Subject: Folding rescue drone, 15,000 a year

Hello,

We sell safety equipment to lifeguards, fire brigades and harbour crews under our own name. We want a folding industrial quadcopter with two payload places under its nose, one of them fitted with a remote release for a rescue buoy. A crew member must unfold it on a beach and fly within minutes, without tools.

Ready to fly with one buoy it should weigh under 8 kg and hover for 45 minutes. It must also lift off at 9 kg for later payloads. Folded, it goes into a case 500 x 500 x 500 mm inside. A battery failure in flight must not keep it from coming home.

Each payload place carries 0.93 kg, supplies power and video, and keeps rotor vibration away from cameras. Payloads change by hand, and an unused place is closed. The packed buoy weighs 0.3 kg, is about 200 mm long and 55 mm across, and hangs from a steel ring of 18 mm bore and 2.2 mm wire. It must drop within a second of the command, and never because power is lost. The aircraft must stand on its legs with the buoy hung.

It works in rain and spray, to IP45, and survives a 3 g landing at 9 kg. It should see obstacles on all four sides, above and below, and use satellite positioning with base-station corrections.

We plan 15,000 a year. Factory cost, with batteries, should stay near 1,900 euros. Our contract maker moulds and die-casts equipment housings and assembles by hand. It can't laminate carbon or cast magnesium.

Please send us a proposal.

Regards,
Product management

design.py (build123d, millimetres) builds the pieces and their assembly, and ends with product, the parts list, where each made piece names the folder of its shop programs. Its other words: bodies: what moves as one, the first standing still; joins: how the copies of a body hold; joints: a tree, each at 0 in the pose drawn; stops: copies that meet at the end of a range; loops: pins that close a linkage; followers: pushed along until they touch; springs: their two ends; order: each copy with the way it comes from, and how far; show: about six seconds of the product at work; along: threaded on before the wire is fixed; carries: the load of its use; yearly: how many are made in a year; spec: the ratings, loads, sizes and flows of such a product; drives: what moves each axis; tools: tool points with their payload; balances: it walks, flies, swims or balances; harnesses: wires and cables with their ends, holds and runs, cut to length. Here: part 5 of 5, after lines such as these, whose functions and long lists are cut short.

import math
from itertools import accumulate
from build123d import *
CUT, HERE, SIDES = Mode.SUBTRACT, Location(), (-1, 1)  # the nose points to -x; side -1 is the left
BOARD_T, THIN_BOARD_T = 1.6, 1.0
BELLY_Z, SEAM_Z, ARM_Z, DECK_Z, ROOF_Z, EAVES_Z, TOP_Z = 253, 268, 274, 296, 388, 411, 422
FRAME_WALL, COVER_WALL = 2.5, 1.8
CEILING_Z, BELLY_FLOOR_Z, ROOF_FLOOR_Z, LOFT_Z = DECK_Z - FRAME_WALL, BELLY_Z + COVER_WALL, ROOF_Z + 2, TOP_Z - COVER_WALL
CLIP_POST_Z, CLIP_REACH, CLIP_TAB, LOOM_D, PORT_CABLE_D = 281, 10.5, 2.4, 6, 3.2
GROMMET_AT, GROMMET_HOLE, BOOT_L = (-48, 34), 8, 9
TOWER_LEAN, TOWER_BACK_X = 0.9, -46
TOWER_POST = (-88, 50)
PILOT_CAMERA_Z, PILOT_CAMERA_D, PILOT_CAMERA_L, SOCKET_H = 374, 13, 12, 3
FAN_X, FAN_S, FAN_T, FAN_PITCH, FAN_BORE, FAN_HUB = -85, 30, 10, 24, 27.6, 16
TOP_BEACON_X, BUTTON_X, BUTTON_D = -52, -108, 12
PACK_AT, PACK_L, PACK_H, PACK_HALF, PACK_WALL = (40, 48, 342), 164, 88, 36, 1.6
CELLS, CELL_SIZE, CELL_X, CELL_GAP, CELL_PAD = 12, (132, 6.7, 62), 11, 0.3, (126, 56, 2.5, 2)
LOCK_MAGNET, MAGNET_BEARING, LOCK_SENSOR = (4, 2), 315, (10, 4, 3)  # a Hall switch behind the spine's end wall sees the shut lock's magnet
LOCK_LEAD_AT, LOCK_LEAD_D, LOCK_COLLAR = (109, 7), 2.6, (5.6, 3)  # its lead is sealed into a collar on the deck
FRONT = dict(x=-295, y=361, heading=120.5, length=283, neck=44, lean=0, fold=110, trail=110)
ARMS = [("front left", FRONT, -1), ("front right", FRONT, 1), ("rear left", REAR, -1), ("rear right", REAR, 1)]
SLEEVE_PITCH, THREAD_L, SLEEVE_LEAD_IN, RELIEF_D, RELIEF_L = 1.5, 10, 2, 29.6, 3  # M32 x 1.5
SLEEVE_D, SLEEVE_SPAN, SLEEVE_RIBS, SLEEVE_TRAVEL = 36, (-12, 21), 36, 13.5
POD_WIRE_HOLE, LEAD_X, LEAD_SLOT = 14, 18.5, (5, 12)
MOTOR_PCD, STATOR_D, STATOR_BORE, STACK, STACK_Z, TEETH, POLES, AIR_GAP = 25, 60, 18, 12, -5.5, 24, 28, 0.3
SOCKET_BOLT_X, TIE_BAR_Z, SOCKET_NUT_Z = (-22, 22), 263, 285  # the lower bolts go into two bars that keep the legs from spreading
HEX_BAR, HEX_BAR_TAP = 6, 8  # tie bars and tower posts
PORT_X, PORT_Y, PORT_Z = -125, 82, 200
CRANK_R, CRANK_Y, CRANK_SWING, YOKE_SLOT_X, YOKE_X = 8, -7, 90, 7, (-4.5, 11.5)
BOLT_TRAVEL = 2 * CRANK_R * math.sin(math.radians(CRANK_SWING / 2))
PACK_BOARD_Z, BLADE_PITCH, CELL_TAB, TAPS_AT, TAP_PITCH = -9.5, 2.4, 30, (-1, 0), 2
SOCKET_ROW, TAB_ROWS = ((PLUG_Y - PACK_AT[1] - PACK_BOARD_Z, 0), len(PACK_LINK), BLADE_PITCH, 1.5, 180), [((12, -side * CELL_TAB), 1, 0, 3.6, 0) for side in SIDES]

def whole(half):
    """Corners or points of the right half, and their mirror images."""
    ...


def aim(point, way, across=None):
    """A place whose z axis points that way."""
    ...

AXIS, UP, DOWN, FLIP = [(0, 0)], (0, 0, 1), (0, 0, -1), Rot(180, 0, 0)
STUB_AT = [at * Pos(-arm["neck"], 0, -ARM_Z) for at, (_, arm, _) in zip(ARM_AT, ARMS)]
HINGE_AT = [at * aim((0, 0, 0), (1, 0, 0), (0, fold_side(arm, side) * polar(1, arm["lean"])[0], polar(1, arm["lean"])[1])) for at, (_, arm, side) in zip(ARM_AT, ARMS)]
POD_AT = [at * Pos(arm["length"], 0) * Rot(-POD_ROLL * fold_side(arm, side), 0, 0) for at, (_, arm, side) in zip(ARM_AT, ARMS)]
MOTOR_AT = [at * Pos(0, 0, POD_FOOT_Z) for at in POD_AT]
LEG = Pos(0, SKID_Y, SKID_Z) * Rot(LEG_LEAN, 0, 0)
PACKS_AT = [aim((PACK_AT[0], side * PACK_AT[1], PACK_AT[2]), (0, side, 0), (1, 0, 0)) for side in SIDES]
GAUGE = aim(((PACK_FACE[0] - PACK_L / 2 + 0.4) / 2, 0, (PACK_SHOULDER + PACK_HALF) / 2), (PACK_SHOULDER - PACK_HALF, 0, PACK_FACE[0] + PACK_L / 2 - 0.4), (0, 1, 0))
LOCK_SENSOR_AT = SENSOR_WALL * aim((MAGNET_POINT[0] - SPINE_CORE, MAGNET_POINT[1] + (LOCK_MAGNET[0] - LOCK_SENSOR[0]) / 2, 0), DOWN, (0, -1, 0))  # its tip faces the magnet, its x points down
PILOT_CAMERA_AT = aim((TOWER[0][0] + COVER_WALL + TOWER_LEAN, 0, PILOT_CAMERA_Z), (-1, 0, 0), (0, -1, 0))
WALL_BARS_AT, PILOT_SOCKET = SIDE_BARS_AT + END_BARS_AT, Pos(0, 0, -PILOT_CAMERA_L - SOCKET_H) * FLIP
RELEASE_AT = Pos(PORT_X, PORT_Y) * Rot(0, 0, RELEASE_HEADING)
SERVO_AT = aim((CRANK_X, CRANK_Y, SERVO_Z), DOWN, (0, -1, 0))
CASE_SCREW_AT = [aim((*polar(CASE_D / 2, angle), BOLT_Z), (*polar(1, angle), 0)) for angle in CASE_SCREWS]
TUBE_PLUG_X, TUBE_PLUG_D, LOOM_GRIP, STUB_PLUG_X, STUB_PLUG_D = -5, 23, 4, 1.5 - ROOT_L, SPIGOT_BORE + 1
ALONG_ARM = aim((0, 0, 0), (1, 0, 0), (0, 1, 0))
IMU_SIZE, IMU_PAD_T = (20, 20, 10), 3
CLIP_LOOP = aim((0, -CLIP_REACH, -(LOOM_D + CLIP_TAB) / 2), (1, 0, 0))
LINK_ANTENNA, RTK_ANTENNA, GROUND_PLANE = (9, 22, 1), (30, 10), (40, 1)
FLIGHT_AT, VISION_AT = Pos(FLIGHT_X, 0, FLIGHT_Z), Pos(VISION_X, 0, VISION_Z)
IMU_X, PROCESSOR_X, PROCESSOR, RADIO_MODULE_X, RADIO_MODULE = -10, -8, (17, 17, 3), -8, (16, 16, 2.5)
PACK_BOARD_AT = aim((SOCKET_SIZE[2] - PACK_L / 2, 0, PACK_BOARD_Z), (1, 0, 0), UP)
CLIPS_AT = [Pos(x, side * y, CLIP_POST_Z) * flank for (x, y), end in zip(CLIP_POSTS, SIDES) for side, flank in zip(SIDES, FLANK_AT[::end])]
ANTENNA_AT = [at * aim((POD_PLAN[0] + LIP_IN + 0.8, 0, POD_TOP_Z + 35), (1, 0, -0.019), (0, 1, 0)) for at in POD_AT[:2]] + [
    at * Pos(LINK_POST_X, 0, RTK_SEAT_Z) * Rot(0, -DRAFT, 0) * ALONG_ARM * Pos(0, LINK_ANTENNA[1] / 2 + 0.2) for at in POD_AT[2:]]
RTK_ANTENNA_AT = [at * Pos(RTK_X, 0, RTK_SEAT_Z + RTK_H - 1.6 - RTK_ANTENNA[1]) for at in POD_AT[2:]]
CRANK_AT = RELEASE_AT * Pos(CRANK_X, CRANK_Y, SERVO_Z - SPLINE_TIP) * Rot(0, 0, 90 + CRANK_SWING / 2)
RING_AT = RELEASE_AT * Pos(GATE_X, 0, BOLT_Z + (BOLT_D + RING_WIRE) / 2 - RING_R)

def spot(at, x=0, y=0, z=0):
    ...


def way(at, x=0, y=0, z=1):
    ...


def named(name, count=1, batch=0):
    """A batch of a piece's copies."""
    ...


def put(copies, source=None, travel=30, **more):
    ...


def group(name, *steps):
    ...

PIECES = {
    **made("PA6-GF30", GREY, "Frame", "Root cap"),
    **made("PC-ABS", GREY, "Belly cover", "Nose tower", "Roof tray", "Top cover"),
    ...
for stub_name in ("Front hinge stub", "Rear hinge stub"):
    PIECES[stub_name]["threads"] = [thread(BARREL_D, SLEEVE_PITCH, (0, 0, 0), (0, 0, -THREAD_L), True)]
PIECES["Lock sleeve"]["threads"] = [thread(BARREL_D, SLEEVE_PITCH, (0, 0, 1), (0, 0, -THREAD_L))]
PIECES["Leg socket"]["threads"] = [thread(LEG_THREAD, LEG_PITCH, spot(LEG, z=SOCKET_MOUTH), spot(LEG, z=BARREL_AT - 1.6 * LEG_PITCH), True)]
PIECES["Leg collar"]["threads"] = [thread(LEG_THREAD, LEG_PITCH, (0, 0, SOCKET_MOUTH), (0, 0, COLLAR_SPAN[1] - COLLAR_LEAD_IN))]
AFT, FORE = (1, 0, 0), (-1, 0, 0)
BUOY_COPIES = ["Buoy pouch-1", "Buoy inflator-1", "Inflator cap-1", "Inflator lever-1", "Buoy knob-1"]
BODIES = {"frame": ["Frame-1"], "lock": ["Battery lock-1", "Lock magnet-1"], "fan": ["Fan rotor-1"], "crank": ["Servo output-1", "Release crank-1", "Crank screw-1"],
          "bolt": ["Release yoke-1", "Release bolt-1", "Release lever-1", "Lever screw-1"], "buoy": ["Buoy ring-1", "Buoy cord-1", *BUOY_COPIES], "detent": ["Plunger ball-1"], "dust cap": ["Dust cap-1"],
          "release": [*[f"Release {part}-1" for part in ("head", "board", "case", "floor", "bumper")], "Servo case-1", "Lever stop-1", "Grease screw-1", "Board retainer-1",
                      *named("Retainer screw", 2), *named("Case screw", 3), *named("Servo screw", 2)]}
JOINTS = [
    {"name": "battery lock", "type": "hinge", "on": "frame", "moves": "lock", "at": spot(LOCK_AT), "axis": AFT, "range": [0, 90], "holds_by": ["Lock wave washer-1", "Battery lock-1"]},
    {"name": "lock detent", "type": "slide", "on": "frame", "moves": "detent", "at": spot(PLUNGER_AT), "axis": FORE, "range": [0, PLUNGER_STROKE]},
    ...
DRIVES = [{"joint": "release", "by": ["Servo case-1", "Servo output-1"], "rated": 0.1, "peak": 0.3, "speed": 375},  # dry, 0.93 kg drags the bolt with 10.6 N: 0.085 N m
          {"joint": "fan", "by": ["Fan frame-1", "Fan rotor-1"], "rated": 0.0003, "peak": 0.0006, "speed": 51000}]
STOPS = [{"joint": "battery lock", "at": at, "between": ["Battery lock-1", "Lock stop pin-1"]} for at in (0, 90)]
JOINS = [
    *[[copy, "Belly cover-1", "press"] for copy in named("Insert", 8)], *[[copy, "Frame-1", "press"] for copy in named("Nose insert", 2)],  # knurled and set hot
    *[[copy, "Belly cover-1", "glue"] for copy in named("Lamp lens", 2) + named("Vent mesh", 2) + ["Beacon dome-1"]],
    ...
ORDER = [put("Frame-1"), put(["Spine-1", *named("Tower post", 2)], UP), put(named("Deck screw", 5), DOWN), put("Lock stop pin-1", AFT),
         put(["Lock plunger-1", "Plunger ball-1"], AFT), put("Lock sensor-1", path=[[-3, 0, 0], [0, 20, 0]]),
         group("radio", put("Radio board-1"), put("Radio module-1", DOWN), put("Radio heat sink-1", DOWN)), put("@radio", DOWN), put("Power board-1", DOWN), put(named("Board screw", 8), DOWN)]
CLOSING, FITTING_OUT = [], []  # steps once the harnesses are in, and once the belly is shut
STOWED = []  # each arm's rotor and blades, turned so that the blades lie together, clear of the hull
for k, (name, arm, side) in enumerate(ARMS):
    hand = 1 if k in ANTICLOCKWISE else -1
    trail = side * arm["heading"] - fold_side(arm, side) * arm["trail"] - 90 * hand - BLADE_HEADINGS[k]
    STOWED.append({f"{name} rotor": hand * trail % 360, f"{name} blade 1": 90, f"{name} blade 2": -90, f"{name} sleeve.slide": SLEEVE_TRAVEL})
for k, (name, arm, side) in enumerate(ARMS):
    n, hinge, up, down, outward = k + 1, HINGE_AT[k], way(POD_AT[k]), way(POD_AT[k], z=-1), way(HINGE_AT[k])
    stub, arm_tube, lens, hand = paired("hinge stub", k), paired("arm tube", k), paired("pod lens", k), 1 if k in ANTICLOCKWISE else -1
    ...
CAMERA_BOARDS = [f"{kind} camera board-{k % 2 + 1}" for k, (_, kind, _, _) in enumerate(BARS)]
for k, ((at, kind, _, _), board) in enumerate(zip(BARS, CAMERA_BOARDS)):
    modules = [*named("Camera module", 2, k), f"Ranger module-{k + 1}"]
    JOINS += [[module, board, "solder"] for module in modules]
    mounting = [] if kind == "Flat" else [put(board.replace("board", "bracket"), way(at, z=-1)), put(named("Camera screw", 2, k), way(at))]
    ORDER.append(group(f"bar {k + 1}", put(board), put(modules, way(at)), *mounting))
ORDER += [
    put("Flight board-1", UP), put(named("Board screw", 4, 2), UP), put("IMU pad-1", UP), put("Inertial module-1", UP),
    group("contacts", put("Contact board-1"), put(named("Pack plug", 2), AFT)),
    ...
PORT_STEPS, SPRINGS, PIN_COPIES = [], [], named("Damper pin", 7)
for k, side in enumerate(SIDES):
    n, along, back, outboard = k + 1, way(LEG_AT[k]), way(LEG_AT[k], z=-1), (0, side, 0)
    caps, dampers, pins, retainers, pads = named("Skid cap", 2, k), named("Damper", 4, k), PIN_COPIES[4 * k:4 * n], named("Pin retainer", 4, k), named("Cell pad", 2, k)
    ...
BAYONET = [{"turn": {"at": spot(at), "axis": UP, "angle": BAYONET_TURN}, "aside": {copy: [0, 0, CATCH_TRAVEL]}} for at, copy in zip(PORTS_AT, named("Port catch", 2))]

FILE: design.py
ORDER += [
    put(named("Tie bar", 2), DOWN), *[put(named("Socket bolt", 2, 2 * k + 1), (0, side, 0)) for k, side in enumerate(SIDES)],
    put("@belly", DOWN, 45), put(named("Belly screw", 8), DOWN, 45), put(named("Nose insert", 2), FORE),
    group("bracket", put("Payload bracket-1"), put("Nose stay-1", UP), put(named("Stay screw", 2), DOWN)),
    put("@bracket", path=[[-1, 0, 0], [0, 0, -50]]), put(named("Nose bolt", 2), FORE), put(named("Bracket screw", 4), DOWN), *PORT_STEPS,
    group("servo", put(["Servo case-1", "Servo output-1"]), put("Release crank-1", DOWN), put("Crank screw-1", DOWN)),
    group("latch", put("Release floor-1"), put("Release yoke-1", UP), put("Buoy ring-1", DOWN), put("Release bolt-1", way(RELEASE_AT, -1, 0, 0), 40), put("@servo", UP), put(named("Servo screw", 2), UP),
          put(["Release bumper-1", "Lever stop-1", "Grease screw-1"], DOWN), put("Release lever-1", DOWN), put("Lever screw-1", DOWN)),
    group("release", put("Release head-1"), put("Release board-1", DOWN), put("Board retainer-1", DOWN), put(named("Retainer screw", 2), DOWN), put("Release case-1", DOWN), put("@latch", DOWN, 50),
          *[put(screw, way(RELEASE_AT * at)) for screw, at in zip(named("Case screw", 3), CASE_SCREW_AT)]),
    put("Dust cap-1", DOWN, **BAYONET[0]), put("@release", DOWN, **BAYONET[1]), *FITTING_OUT,
    group("lock", put("Battery lock-1"), put("Lock magnet-1", FORE)), put("@lock", AFT), put("Lock wave washer-1", AFT), put("Lock screw-1", AFT),
    put("Tracker-1", way(LEG, 0, -1, 0)), put(named("Tracker tie", 2), in_place="tied"),
    put(BUOY_COPIES, DOWN), put("Buoy cord-1", in_place="tied"),
]

# Electrics
# VBAT, 42 to 52.8 V: cells, 60 A of fuses, the pack's switch, blade plug, an ideal diode for each bay on the contact board, power board, a 15 A fuse for each drive board.
# Without end it carries 30 A, which hovers 9 kg on low packs, or on one pack alone; full thrust takes 62 A for seconds. The packs cut off what lasts longer.
# +5V, 4.3 A, from the power board, with a fuse for each branch: vision board 4 A, radio 1 A, lights 1 A; each camera, the fan and the top beacon 0.5 A.
# +5V_FLIGHT, 0.3 A: a converter of its own, with +5V as its second source through a diode. Each drive board makes its own 12 V.
# Motors: three phases from the drive board in their pod, 9 A rms without end, held to 15 A by its shunt; no brake or encoder. Pod lamps: from the drive board.
# The drives brake only as hard as keeps VBAT under 56 V.
# Each camera board joins its two cameras and its ranger in a USB hub. Those boards, the pilot camera, the ports' video pairs, fan and top beacon: vision board. Antennas: radio board. Servo: release board, through the port's contacts.
# The shut battery lock's Hall switch pulls LOCK to ground on the radio board, whose controller reports it: while it is high, as with a broken lead, the motors don't start.
# There is no stop button: a stick command stops the motors. The power button pulls BUTTON to ground. That line crosses the vision and contact boards
# as bare copper to a blade of each pack, whose controller is always fed from the cells: it pumps up the gates of the pack's switch, slowly enough to limit the inrush, or opens it.
PACK_VOLTS, MOTOR_AMPS, PHASE_AMPS, SUPPLY_AMPS = 52.8, 7.1, 9, 30
FLIGHT_LINK = ["+5V_FLIGHT", "GND", "MOTOR1", "MOTOR2", "MOTOR3", "MOTOR4", "TELEM", "PORT", "VISION_TX", "VISION_RX", "RADIO_TX", "RADIO_RX", "VSENSE", "LAMP", "BEACON"]
PORT_LINKS = [[f"+17V_PORT{n}", "GND", "PORT", f"PORT{n}_VIDEO-", f"PORT{n}_VIDEO+"] for n in (1, 2)]
VISION_LINK = ["+5V_VISION"] * 3 + ["GND"] * 3 + ["VISION_TX", "VISION_RX", "VIDEO-", "VIDEO+", *PORT_LINKS[1][3:], *PORT_LINKS[0][3:]]
RADIO_LINK, LIGHT_LINK = ["+5V", "GND", "RADIO_TX", "RADIO_RX", "VIDEO-", "VIDEO+"], ["+5V", "GND", "LAMP", "BEACON"]
PORT_LINK, SERVO_LINK, GAUGE_LINK = ["+17V", "GND", "PORT", "VIDEO-", "VIDEO+"], ["GND", "+5V", "PULSE"], ["LED1", "LED2", "LED3", "LED4", "KEY", "GND"]
IMU_LINK, TOP_LINK = ["+3V3", "GND", "CS", "SCK", "MISO", "MOSI"], ["STROBE+", "STROBE-", "BUTTON", "GND"]
CELL_TAPS = [f"TAP{k}" for k in range(1, CELLS)] + ["NTC", "HEAT-"]  # the foil's other end reaches the stack's plus tab through its cut-out
USB_LINK, LOCK_LINK = ["+5V", "USB-", "USB+", "GND"], ["+3V3", "GND", "LOCK"]


def camera_link(k):
    return [f"+5V_CAMERA{k + 1}", f"USB{k + 1}-", f"USB{k + 1}+", "GND"]


def jack(board, ref, **more):
    return {"board": board if board[-1].isdigit() else f"{board} board-1", "ref": ref, **more}


def outlet(copy, by, at, **more):
    """An end on a bought unit: the wires leave along the place's z, in a row along its x."""
    return {"on": copy, "by": by, "at": spot(at), "out": way(at), "row": way(at, 1, 0, 0), **more}


def taped(copy, point, along, **more):
    return {"by": "tape", "on": copy, "at": list(point), "along": list(along), **more}


def on_tower(y, d):
    return taped("Nose tower-1", (TOWER_BACK_X - COVER_WALL - TOWER_LEAN - d / 2, y, PILOT_CAMERA_Z), UP, after="@tower")


def on_post(k, d):
    x, y = whole([TOWER_POST])[k]
    return {"tie": f"Tower post-{k + 1}", "at": [x, y - math.copysign((HEX_BAR + d) / 2 + 1, y), POST_TIE_Z], "along": UP}


def on_tie_bar(k, y, d):
    return taped(f"Tie bar-{k + 1}", (SOCKET_BOLT_X[k], y, TIE_BAR_Z + (HEX_BAR + d) / 2 + 0.1), AFT, after=f"Tie bar-{k + 1}")


def cores(nets, size="AWG28 silicone", amps=0.3, a="a", b="b", first=1):
    """Wires from pin to pin: red and black for the supply, white for the rest."""
    colours = ["black" if net in ("GND", "CELL-", "HEAT-") else "red" if net[0] == "+" or net.endswith(("VBAT", "CELL+")) else "white" for net in nets]
    return [[net, f"{a}.{first + k}", f"{b}.{k + 1}", f"{size} {colour}", amps if colour != "white" or len(net) == 1 else 0.02] for k, (net, colour) in enumerate(zip(nets, colours))]


def harness(name, after, a, b, wires, *via, cover=None, **holds):
    """One run between two ends; via is its lengths, points and holds in turn."""
    run = ["a", *[list(step) if isinstance(step, tuple) else step for step in via], "b"]
    return {"name": name, "after": after, "ends": {"a": a, "b": b}, "holds": holds, "runs": [{"via": run, "cover": cover} if cover else run], "wires": wires}


WIRED = "@vision"  # the hull is wired while top and belly are still off
ARM_LENGTHS = [dict(power=40, signal=47, link=90, ceiling=88, root=42, arm=363, mast=92), dict(power=38, signal=42, link=44, rtk=78, root=47, arm=324, mast=85)]
LABELLED, POST_TIE_Z = "numbered label", 328
HARNESSES = []
for k, (name, arm, side) in enumerate(ARMS):
    n, pod_at, cut, drive = k + 1, POD_AT[k], ARM_LENGTHS[k // 2], f"Drive board-{k + 1}"
    in_pod = lambda *points: [spot(pod_at, *point) for point in points]
    ends = {"power": jack("Power", f"J{k + 2}", after=WIRED), "signal": jack("Power", f"J{k + 6}", keyed=LABELLED, after=WIRED),
            "link": jack("Radio", f"J{k + 2}", exit=[-0.6, 0.8 * side, 0], keyed=LABELLED, after=WIRED), "feed": jack(drive, "J1"), "throttle": jack(drive, "J3"),
            "mast": outlet(f"Link antenna-{n}", "lead", ANTENNA_AT[k] * (aim((0, -LINK_ANTENNA[1] / 2, 0.8), (0, -1, 0)) if arm is FRONT else Pos(0, 0, LINK_ANTENNA[2])))}
    holds = {"clip": {"by": f"Cable clip-{n}", "at": spot(CLIPS_AT[k] * CLIP_LOOP), "along": FORE if arm is FRONT else AFT, "after": f"Cable clip-{n}"},
             "root": {"by": f"Stub plug-{n}", "at": spot(STUB_AT[k], STUB_PLUG_X + LOOM_GRIP / 2, 0, ARM_Z), "along": way(HINGE_AT[k])},
             "plug": {"by": f"Tube plug-{n}", "at": spot(pod_at, TUBE_PLUG_X + LOOM_GRIP / 2), "along": way(HINGE_AT[k])}}
    runs = [["power", cut["power"], "clip"], ["signal", cut["signal"], "clip"],
            {"via": ["clip", cut["root"], "root", cut["arm"], spot(STUB_AT[k], z=ARM_Z), spot(HINGE_AT[k]), spot(HINGE_AT[k], z=100), spot(pod_at, -40), "plug"], "cover": "braid"},
            ["plug", 54, *in_pod((6, 1, 3), (7.5, 3, 14), (8, 3, 30)), "feed"], ["plug", 60, *in_pod((7, -2, 2), (8, -5, 14), (10, -5, 33)), "throttle"],
            ["plug", cut["mast"], *in_pod((6, -2, -2), (15, -9, 8), (15, -10, 22), (18, -9, 34), (16, -3, 46)), "mast"]]
    coaxes = [("link", "mast")]
    if arm is FRONT:
        holds["ceiling"] = taped("Frame-1", (-4, side * 45.5, CEILING_Z - 0.7), FORE)
        runs.append(["link", cut["link"], [50, side * 30, 274], [34, side * 45, 280], "ceiling", cut["ceiling"], [-45, side * 44, 290], "clip"])
    else:
        ends.update(rtk=jack("Radio", f"J{k + 4}", exit=[0, side, 0], keyed=LABELLED, after=WIRED), patch=outlet(f"RTK antenna-{n - 2}", "lead", RTK_ANTENNA_AT[k - 2] * Pos(2, 2) * FLIP))
        runs += [["link", cut["link"], [61, side * 31, 274], "clip"], ["rtk", cut["rtk"], [88, side * 26, 274], [62, side * 28, 270], "clip"],
                 ["plug", 98, *in_pod((6, 2, -2), (12, 8, 6), (8, 8, 24), (9, 6, 38), (19, 3, 48)), "patch"]]
        coaxes.append(("rtk", "patch"))
    HARNESSES += [
        {"name": f"{name} arm", "after": f"Pod clamp-{n}", "ends": ends, "holds": holds, "runs": runs, "cables": [{"kind": "coax", "d": 1.13, "from": a, "to": b} for a, b in coaxes],
         "wires": cores(["GND", f"ARM{n}>VBAT"], "AWG16 silicone", MOTOR_AMPS, "power", "feed") + cores([f"MOTOR{n}>MOTOR", "TELEM"], a="signal", b="throttle")},
        harness(f"{name} motor", drive, outlet(f"Stator-{n}", "lead", MOTOR_AT[k] * aim((LEAD_X, 0, STACK_Z), UP, (0, 1, 0))), jack(drive, "J2"),
                cores("UVW", "AWG18 PTFE", PHASE_AMPS), 70, *in_pod((15, 6, -4), (14, 10, 10), (10, 6, 24)), cover="braid"),
        harness(f"{name} lamp", drive, jack(drive, "J4", out=way(pod_at, 1, 0, -2)), jack(f"Lamp board-{n}", "J1", out=way(pod_at, -1, 0, 1), after=f"Lamp board-{n}"),
                cores(["+12V", "LAMP-"], amps=0.04), 26, *in_pod((27.6, -7, 27)))]

HARNESSES += [
    harness("main feed", WIRED, jack("Contact", "J3", after="Contact board-1"), jack("Power", "J1", mm2=5.5),  # an XT60H, whose cups take AWG10
            cores(["GND", "VBAT"], "AWG10 silicone", SUPPLY_AMPS), 90, (-73, 0, 330), (-72, 0, 298)),
    harness("pack data", "@tower", jack("Contact", "J4"), jack("Flight", "J3"), cores(["PACK1", "PACK2", "GND"]), 90, (-85, -8, 352), (-97, 20, 328), cover="twisted"),
    harness("button", WIRED, jack("Vision", "J11", keyed=LABELLED), jack("Contact", "J5", after="@tower", keyed=LABELLED), cores(TOP_LINK[2:]),
            110, (-36, -3, 415), (-56, 0, 404), (-58, 0, 384), (-72, -2, 366), cover="twisted"),
    harness("inertial", "Inertial module-1", jack("Flight", "J2"), outlet("Inertial module-1", "lead", FLIGHT_AT * Pos(IMU_X + 3, 3, BOARD_T + IMU_PAD_T + IMU_SIZE[2])), cores(IMU_LINK), 36, (-112, 13, 326)),
    harness("flight", "Inertial module-1", jack("Power", "J10"), jack("Flight", "J1"), cores(FLIGHT_LINK), 139, (-27, -12, 270), (-55, -13, 270), (-72, -14, 284), (-74, -14, 312), (-82, -7, 324)),
    harness("vision", WIRED, jack("Power", "J13"), jack("Vision", "J1"), cores(["+5V_VISION>+5V"] * 3 + VISION_LINK[3:6], "AWG26 silicone", 0.9) + cores(VISION_LINK, "AWG30 PTFE")[6:],
            130, (-27, 12, 270), (-55, 13, 270), (-71, 20, 284), (-78, 30, 305), "post", 80, (-82, 34, 346), (-64, 14, 356), "wall", 62, (-56, 6, 390), (-54, 6, 406), (-43, 6, 414),
            cover="twisted", post=on_post(0, 4.4), wall=on_tower(7, 4.4)),
    harness("radio", WIRED, jack("Power", "J14", keyed=LABELLED), jack("Radio", "J1", keyed=LABELLED), cores(["+5V_RADIO>+5V", *RADIO_LINK[1:]], amps=0.8), 45, (41, -4, 267), cover="twisted"),
    harness("lights", WIRED, jack("Power", "J15", keyed=LABELLED), jack("Light", "J1", keyed=LABELLED), cores(["+5V_LIGHTS>+5V", *LIGHT_LINK[1:]], amps=0.6),
            92, (30, 18, 267), (38, 32, 263), (52, 23, 265), (62, 7, 269), cover="twisted"),
    harness("lock", WIRED, jack("Radio", "J8", fitted_in_place=True), outlet("Lock sensor-1", "lead", LOCK_SENSOR_AT * Pos(LOCK_SENSOR[0] / 2, 0, LOCK_SENSOR[2] / 2) * ALONG_ARM, pitch=1),
            cores(LOCK_LINK, "AWG30 PTFE", 0.02), 50, (101, 13, 272), (*LOCK_LEAD_AT, 284), "deck", 35,
            deck={"by": "glue", "on": "Frame-1", "at": [*LOCK_LEAD_AT, DECK_Z + 1], "along": UP}),
    harness("fan", WIRED, jack("Vision", "J9", keyed=LABELLED), outlet("Fan frame-1", "lead", aim((FAN_X + FAN_S / 2, 6, ROOF_FLOOR_Z + 7), AFT, (0, 1, 0))), cores(["+5V_FAN", "FAN-"], amps=0.15), 55, (-42, 20, 412), (-60, 18, 402)),
    {"name": "top cover", "after": WIRED, "holds": {"loft": taped("Top cover-1", (-58, 24, LOFT_Z - 1.3), FORE)},
     "ends": {"a": jack("Vision", "J10", keyed=LABELLED), "b": outlet("Beacon LED-1", "solder", aim((TOP_BEACON_X - 8, 0, LOFT_Z - 2), FORE, (0, 1, 0))),
              "c": outlet("Power button-1", "solder", aim((BUTTON_X, BUTTON_D / 2, TOP_Z - 6.5), (0, 1, 0), AFT))},
     "runs": [["a", 120, [-12, 33, 412], [8, 40, 412], [0, 50, 412], [-30, 38, 416], "loft"], ["loft", 40, [-72, 12, 417], "b"], ["loft", 65, [-100, 22, 417], "c"]],
     "wires": cores(TOP_LINK[:2]) + cores(TOP_LINK[2:], b="c", first=3)},
    harness("servo", "Release case-1", jack("Release", "J2", keyed=LABELLED), outlet("Servo case-1", "lead", RELEASE_AT * SERVO_AT * aim((6.1, 0, -13), AFT, (0, 1, 0))), cores(SERVO_LINK),
            95, *[spot(RELEASE_AT, *point) for point in ((1, 7, 185), (-16, 6, 180), (-12, -14, 176), (4, -21, 170))], cover="twisted"),
]
CAMERA_RUNS = [  # left, right, front, rear, top, belly, pilot
    (36, (-4, -38, 414)), (36, (-4, 38, 414)), (128, (-30, -29, 413), (-60, -28, 400), (-102, -22, 401)), (68, (54, -14, 412), (72, -14, 402)),
    (105, (48, 22, 412), (56, 42, 400), (74, 36, 396), (76, 12, 396)),
    (58, (-44, -6, 413), (-55, -3, 396), "wall", 85, (-62, -22, 362), (-82, -38, 346), "post", 120, (-80, -34, 308), (-74, -26, 296), (-70, -21, 274), (-40, -21, 268), "front bar", 47, "rear bar",
     95, (40, -18, 268), (62, -16, 270), (86, -14, 272), (96, -8, 276)),
    (122, (-44, -17, 413), (-56, -8, 400), (-62, -7, 378), (-95, -4, 372))]
CAMERA_HOLDS = {"wall": on_tower(-4, 1.7), "post": on_post(1, 1.7), "front bar": on_tie_bar(0, -20, 1.7), "rear bar": on_tie_bar(1, -20, 1.7)}
CAMERA_ENDS = [*[jack(CAMERA_BOARDS[k], "J1", keyed=LABELLED) for k in (0, 1, 2, 3, 5, 4)], outlet("Pilot camera-1", "JST SH 4", PILOT_CAMERA_AT * PILOT_SOCKET, keyed=LABELLED, after="@tower")]
for k, (camera_end, via) in enumerate(zip(CAMERA_ENDS, CAMERA_RUNS)):
    nets = [f"{a}>{b}" if a != b and "board" in camera_end else a for a, b in zip(camera_link(k), USB_LINK)]
    HARNESSES.append(harness(f"camera {k + 1}", WIRED, jack("Vision", f"J{k + 2}", keyed=LABELLED), camera_end, cores(nets, "AWG30 PTFE", 0.2), *via, cover="twisted",
                             **{name: hold for name, hold in CAMERA_HOLDS.items() if name in via}))

for k, side in enumerate(SIDES):
    n, pack_at, (x, y) = k + 1, PACKS_AT[k], GROMMET_AT
    board, stack = f"Pack board-{n}", f"Cell stack-{n}"
    facing = lambda point: pack_at * PACK_BOARD_AT * aim((*point, CELL_X - CELL_SIZE[0] / 2 - PACK_BOARD_AT.position.X), DOWN, (0, 1, 0))
    HARNESSES += [
        {**harness(f"port {n}", f"@port {n}", jack("Power", f"J{k + 11}", after=WIRED, keyed=LABELLED), jack(f"Port board-{n}", "J1", after=f"@contacts {n}", fitted_in_place=True, keyed=LABELLED), [],
                   50, (-27, side * 31, 270), (x + 7, side * y, 267), "grommet", 128, (x - 3, side * 39, 226), (-66, side * 60, 215), (-90, side * 80, 218), (PORT_X + 19, side * PORT_Y, 218),
                   grommet={"by": f"Grommet-{n}", "at": [x, side * y, BELLY_Z + COVER_WALL / 2], "along": DOWN}),
         "cables": [{"kind": "5x0.08 flex cable with a twisted pair", "d": PORT_CABLE_D, "from": "a", "to": "b",
                     "cores": [[near if near == far else f"{near}>{far}", str(p), str(p), colour, 0.5 if p < 3 else 0.02]
                               for p, (near, far, colour) in enumerate(zip(PORT_LINKS[k], PORT_LINK, ("red", "black", "yellow", "white", "green")), 1)]}]},
        *[harness(f"pack {n} {net}", f"@cells {n}", jack(board, ref), outlet(stack, "weld", facing(row[0])), cores([net], "AWG10 silicone", SUPPLY_AMPS), 14.5) for ref, net, row in zip(("J1", "J5"), ("CELL+", "CELL-"), TAB_ROWS)],
        harness(f"pack {n} taps", f"@cells {n}", jack(board, "J3"), outlet(stack, "lead", facing(TAPS_AT), pitch=TAP_PITCH), cores(CELL_TAPS, amps=0.4), 16),
        harness(f"pack {n} gauge", f"@cells {n}", jack(board, "J4"), outlet(f"Pack gauge-{n}", "lead", pack_at * aim(spot(GAUGE, 0, -3.2), DOWN, (0, 1, 0))), cores(GAUGE_LINK, "AWG30 PTFE", 0.02),
                79, *[spot(pack_at, *point) for point in ((-62, -18, -9), (-60, -20, -21), (-59, -17, 2), (-64, -4, 19))])]

ROTORS = [f"{name} rotor" for name, _, _ in ARMS]
product = {
    "name": "Folding industrial quadcopter with rescue buoy release",
    "yearly": 15000,
    "pieces": PIECES,
    "bodies": BODIES,
    "joins": JOINS,
    "joints": JOINTS,
    "stops": STOPS,
    "springs": SPRINGS,
    "followers": [{"joint": "lock detent", "between": ["Plunger ball-1", "Battery lock-1"], "toward": -1}],
    "loops": [{"type": "slot", "between": ["bolt", "crank"], "at": spot(CRANK_AT, CRANK_R, 0, -5), "axis": UP, "along": way(RELEASE_AT, 0, 1, 0)}],
    "drives": DRIVES,
    "tools": [{"on": "Release floor-1", "at": spot(RING_AT), "payload_kg": 0.93}],
    "balances": True,
    "harnesses": HARNESSES,
    "order": ORDER,
    "show": [{"light": True, "seconds": 0.5},
             {"move": {**dict.fromkeys(ROTORS, 1080), "fan": 1080}, "seconds": 1.5, "steady": True},
             {"move": {**dict.fromkeys(ROTORS, 1800), "release": CRANK_SWING}, "seconds": 1, "steady": True},
             {"move": {**dict.fromkeys(ROTORS, 2160), "drop": 15}, "seconds": 0.5, "steady": True},
             {"move": {**{joint: value + 2160 * (joint in ROTORS) for pose in STOWED for joint, value in pose.items()},
                       **{f"{name} sleeve.turn": 360 * SLEEVE_TRAVEL / SLEEVE_PITCH for name, _, _ in ARMS}}, "seconds": 1.5},
             {"move": {f"{name} fold": arm["fold"] for name, arm, _ in ARMS[2:]}, "seconds": 1},
             {"move": {**{f"{name} fold": arm["fold"] for name, arm, _ in ARMS[:2]}, "battery lock": 90}, "seconds": 1},
             {"move": {"pack 1": PACK_L / 2, "pack 2": PACK_L / 2}, "seconds": 1}],
    "carries": [{"on": ["Release bolt-1"], "newtons": 9.2}],
    "spec": {"grams": 7550,  # 6.95 kg with packs, and an estimated 0.6 for release and buoy
             "size": [None, None, 430], "volts": 52.8, "watts": 824, "run_hours": 0.75, "hot": dict.fromkeys(named("Cell stack", 2), 45),
             "ip": 45,  # by gasket, lips and filters; the boards' lacquer and the sealant in the other seams and screw wells are not drawn
             "work": [{"drive": "release", "by": "motor", "out": "bolt", "travel": round(BOLT_TRAVEL, 1), "newtons": 10.6, "rated": 300}],
             "loads": [{"on": "Motor pod-1", "newtons": 40, "way": UP}, {"on": "Skid tee-1", "newtons": 130, "way": UP}]},  # full thrust; a landing at 3 g
}
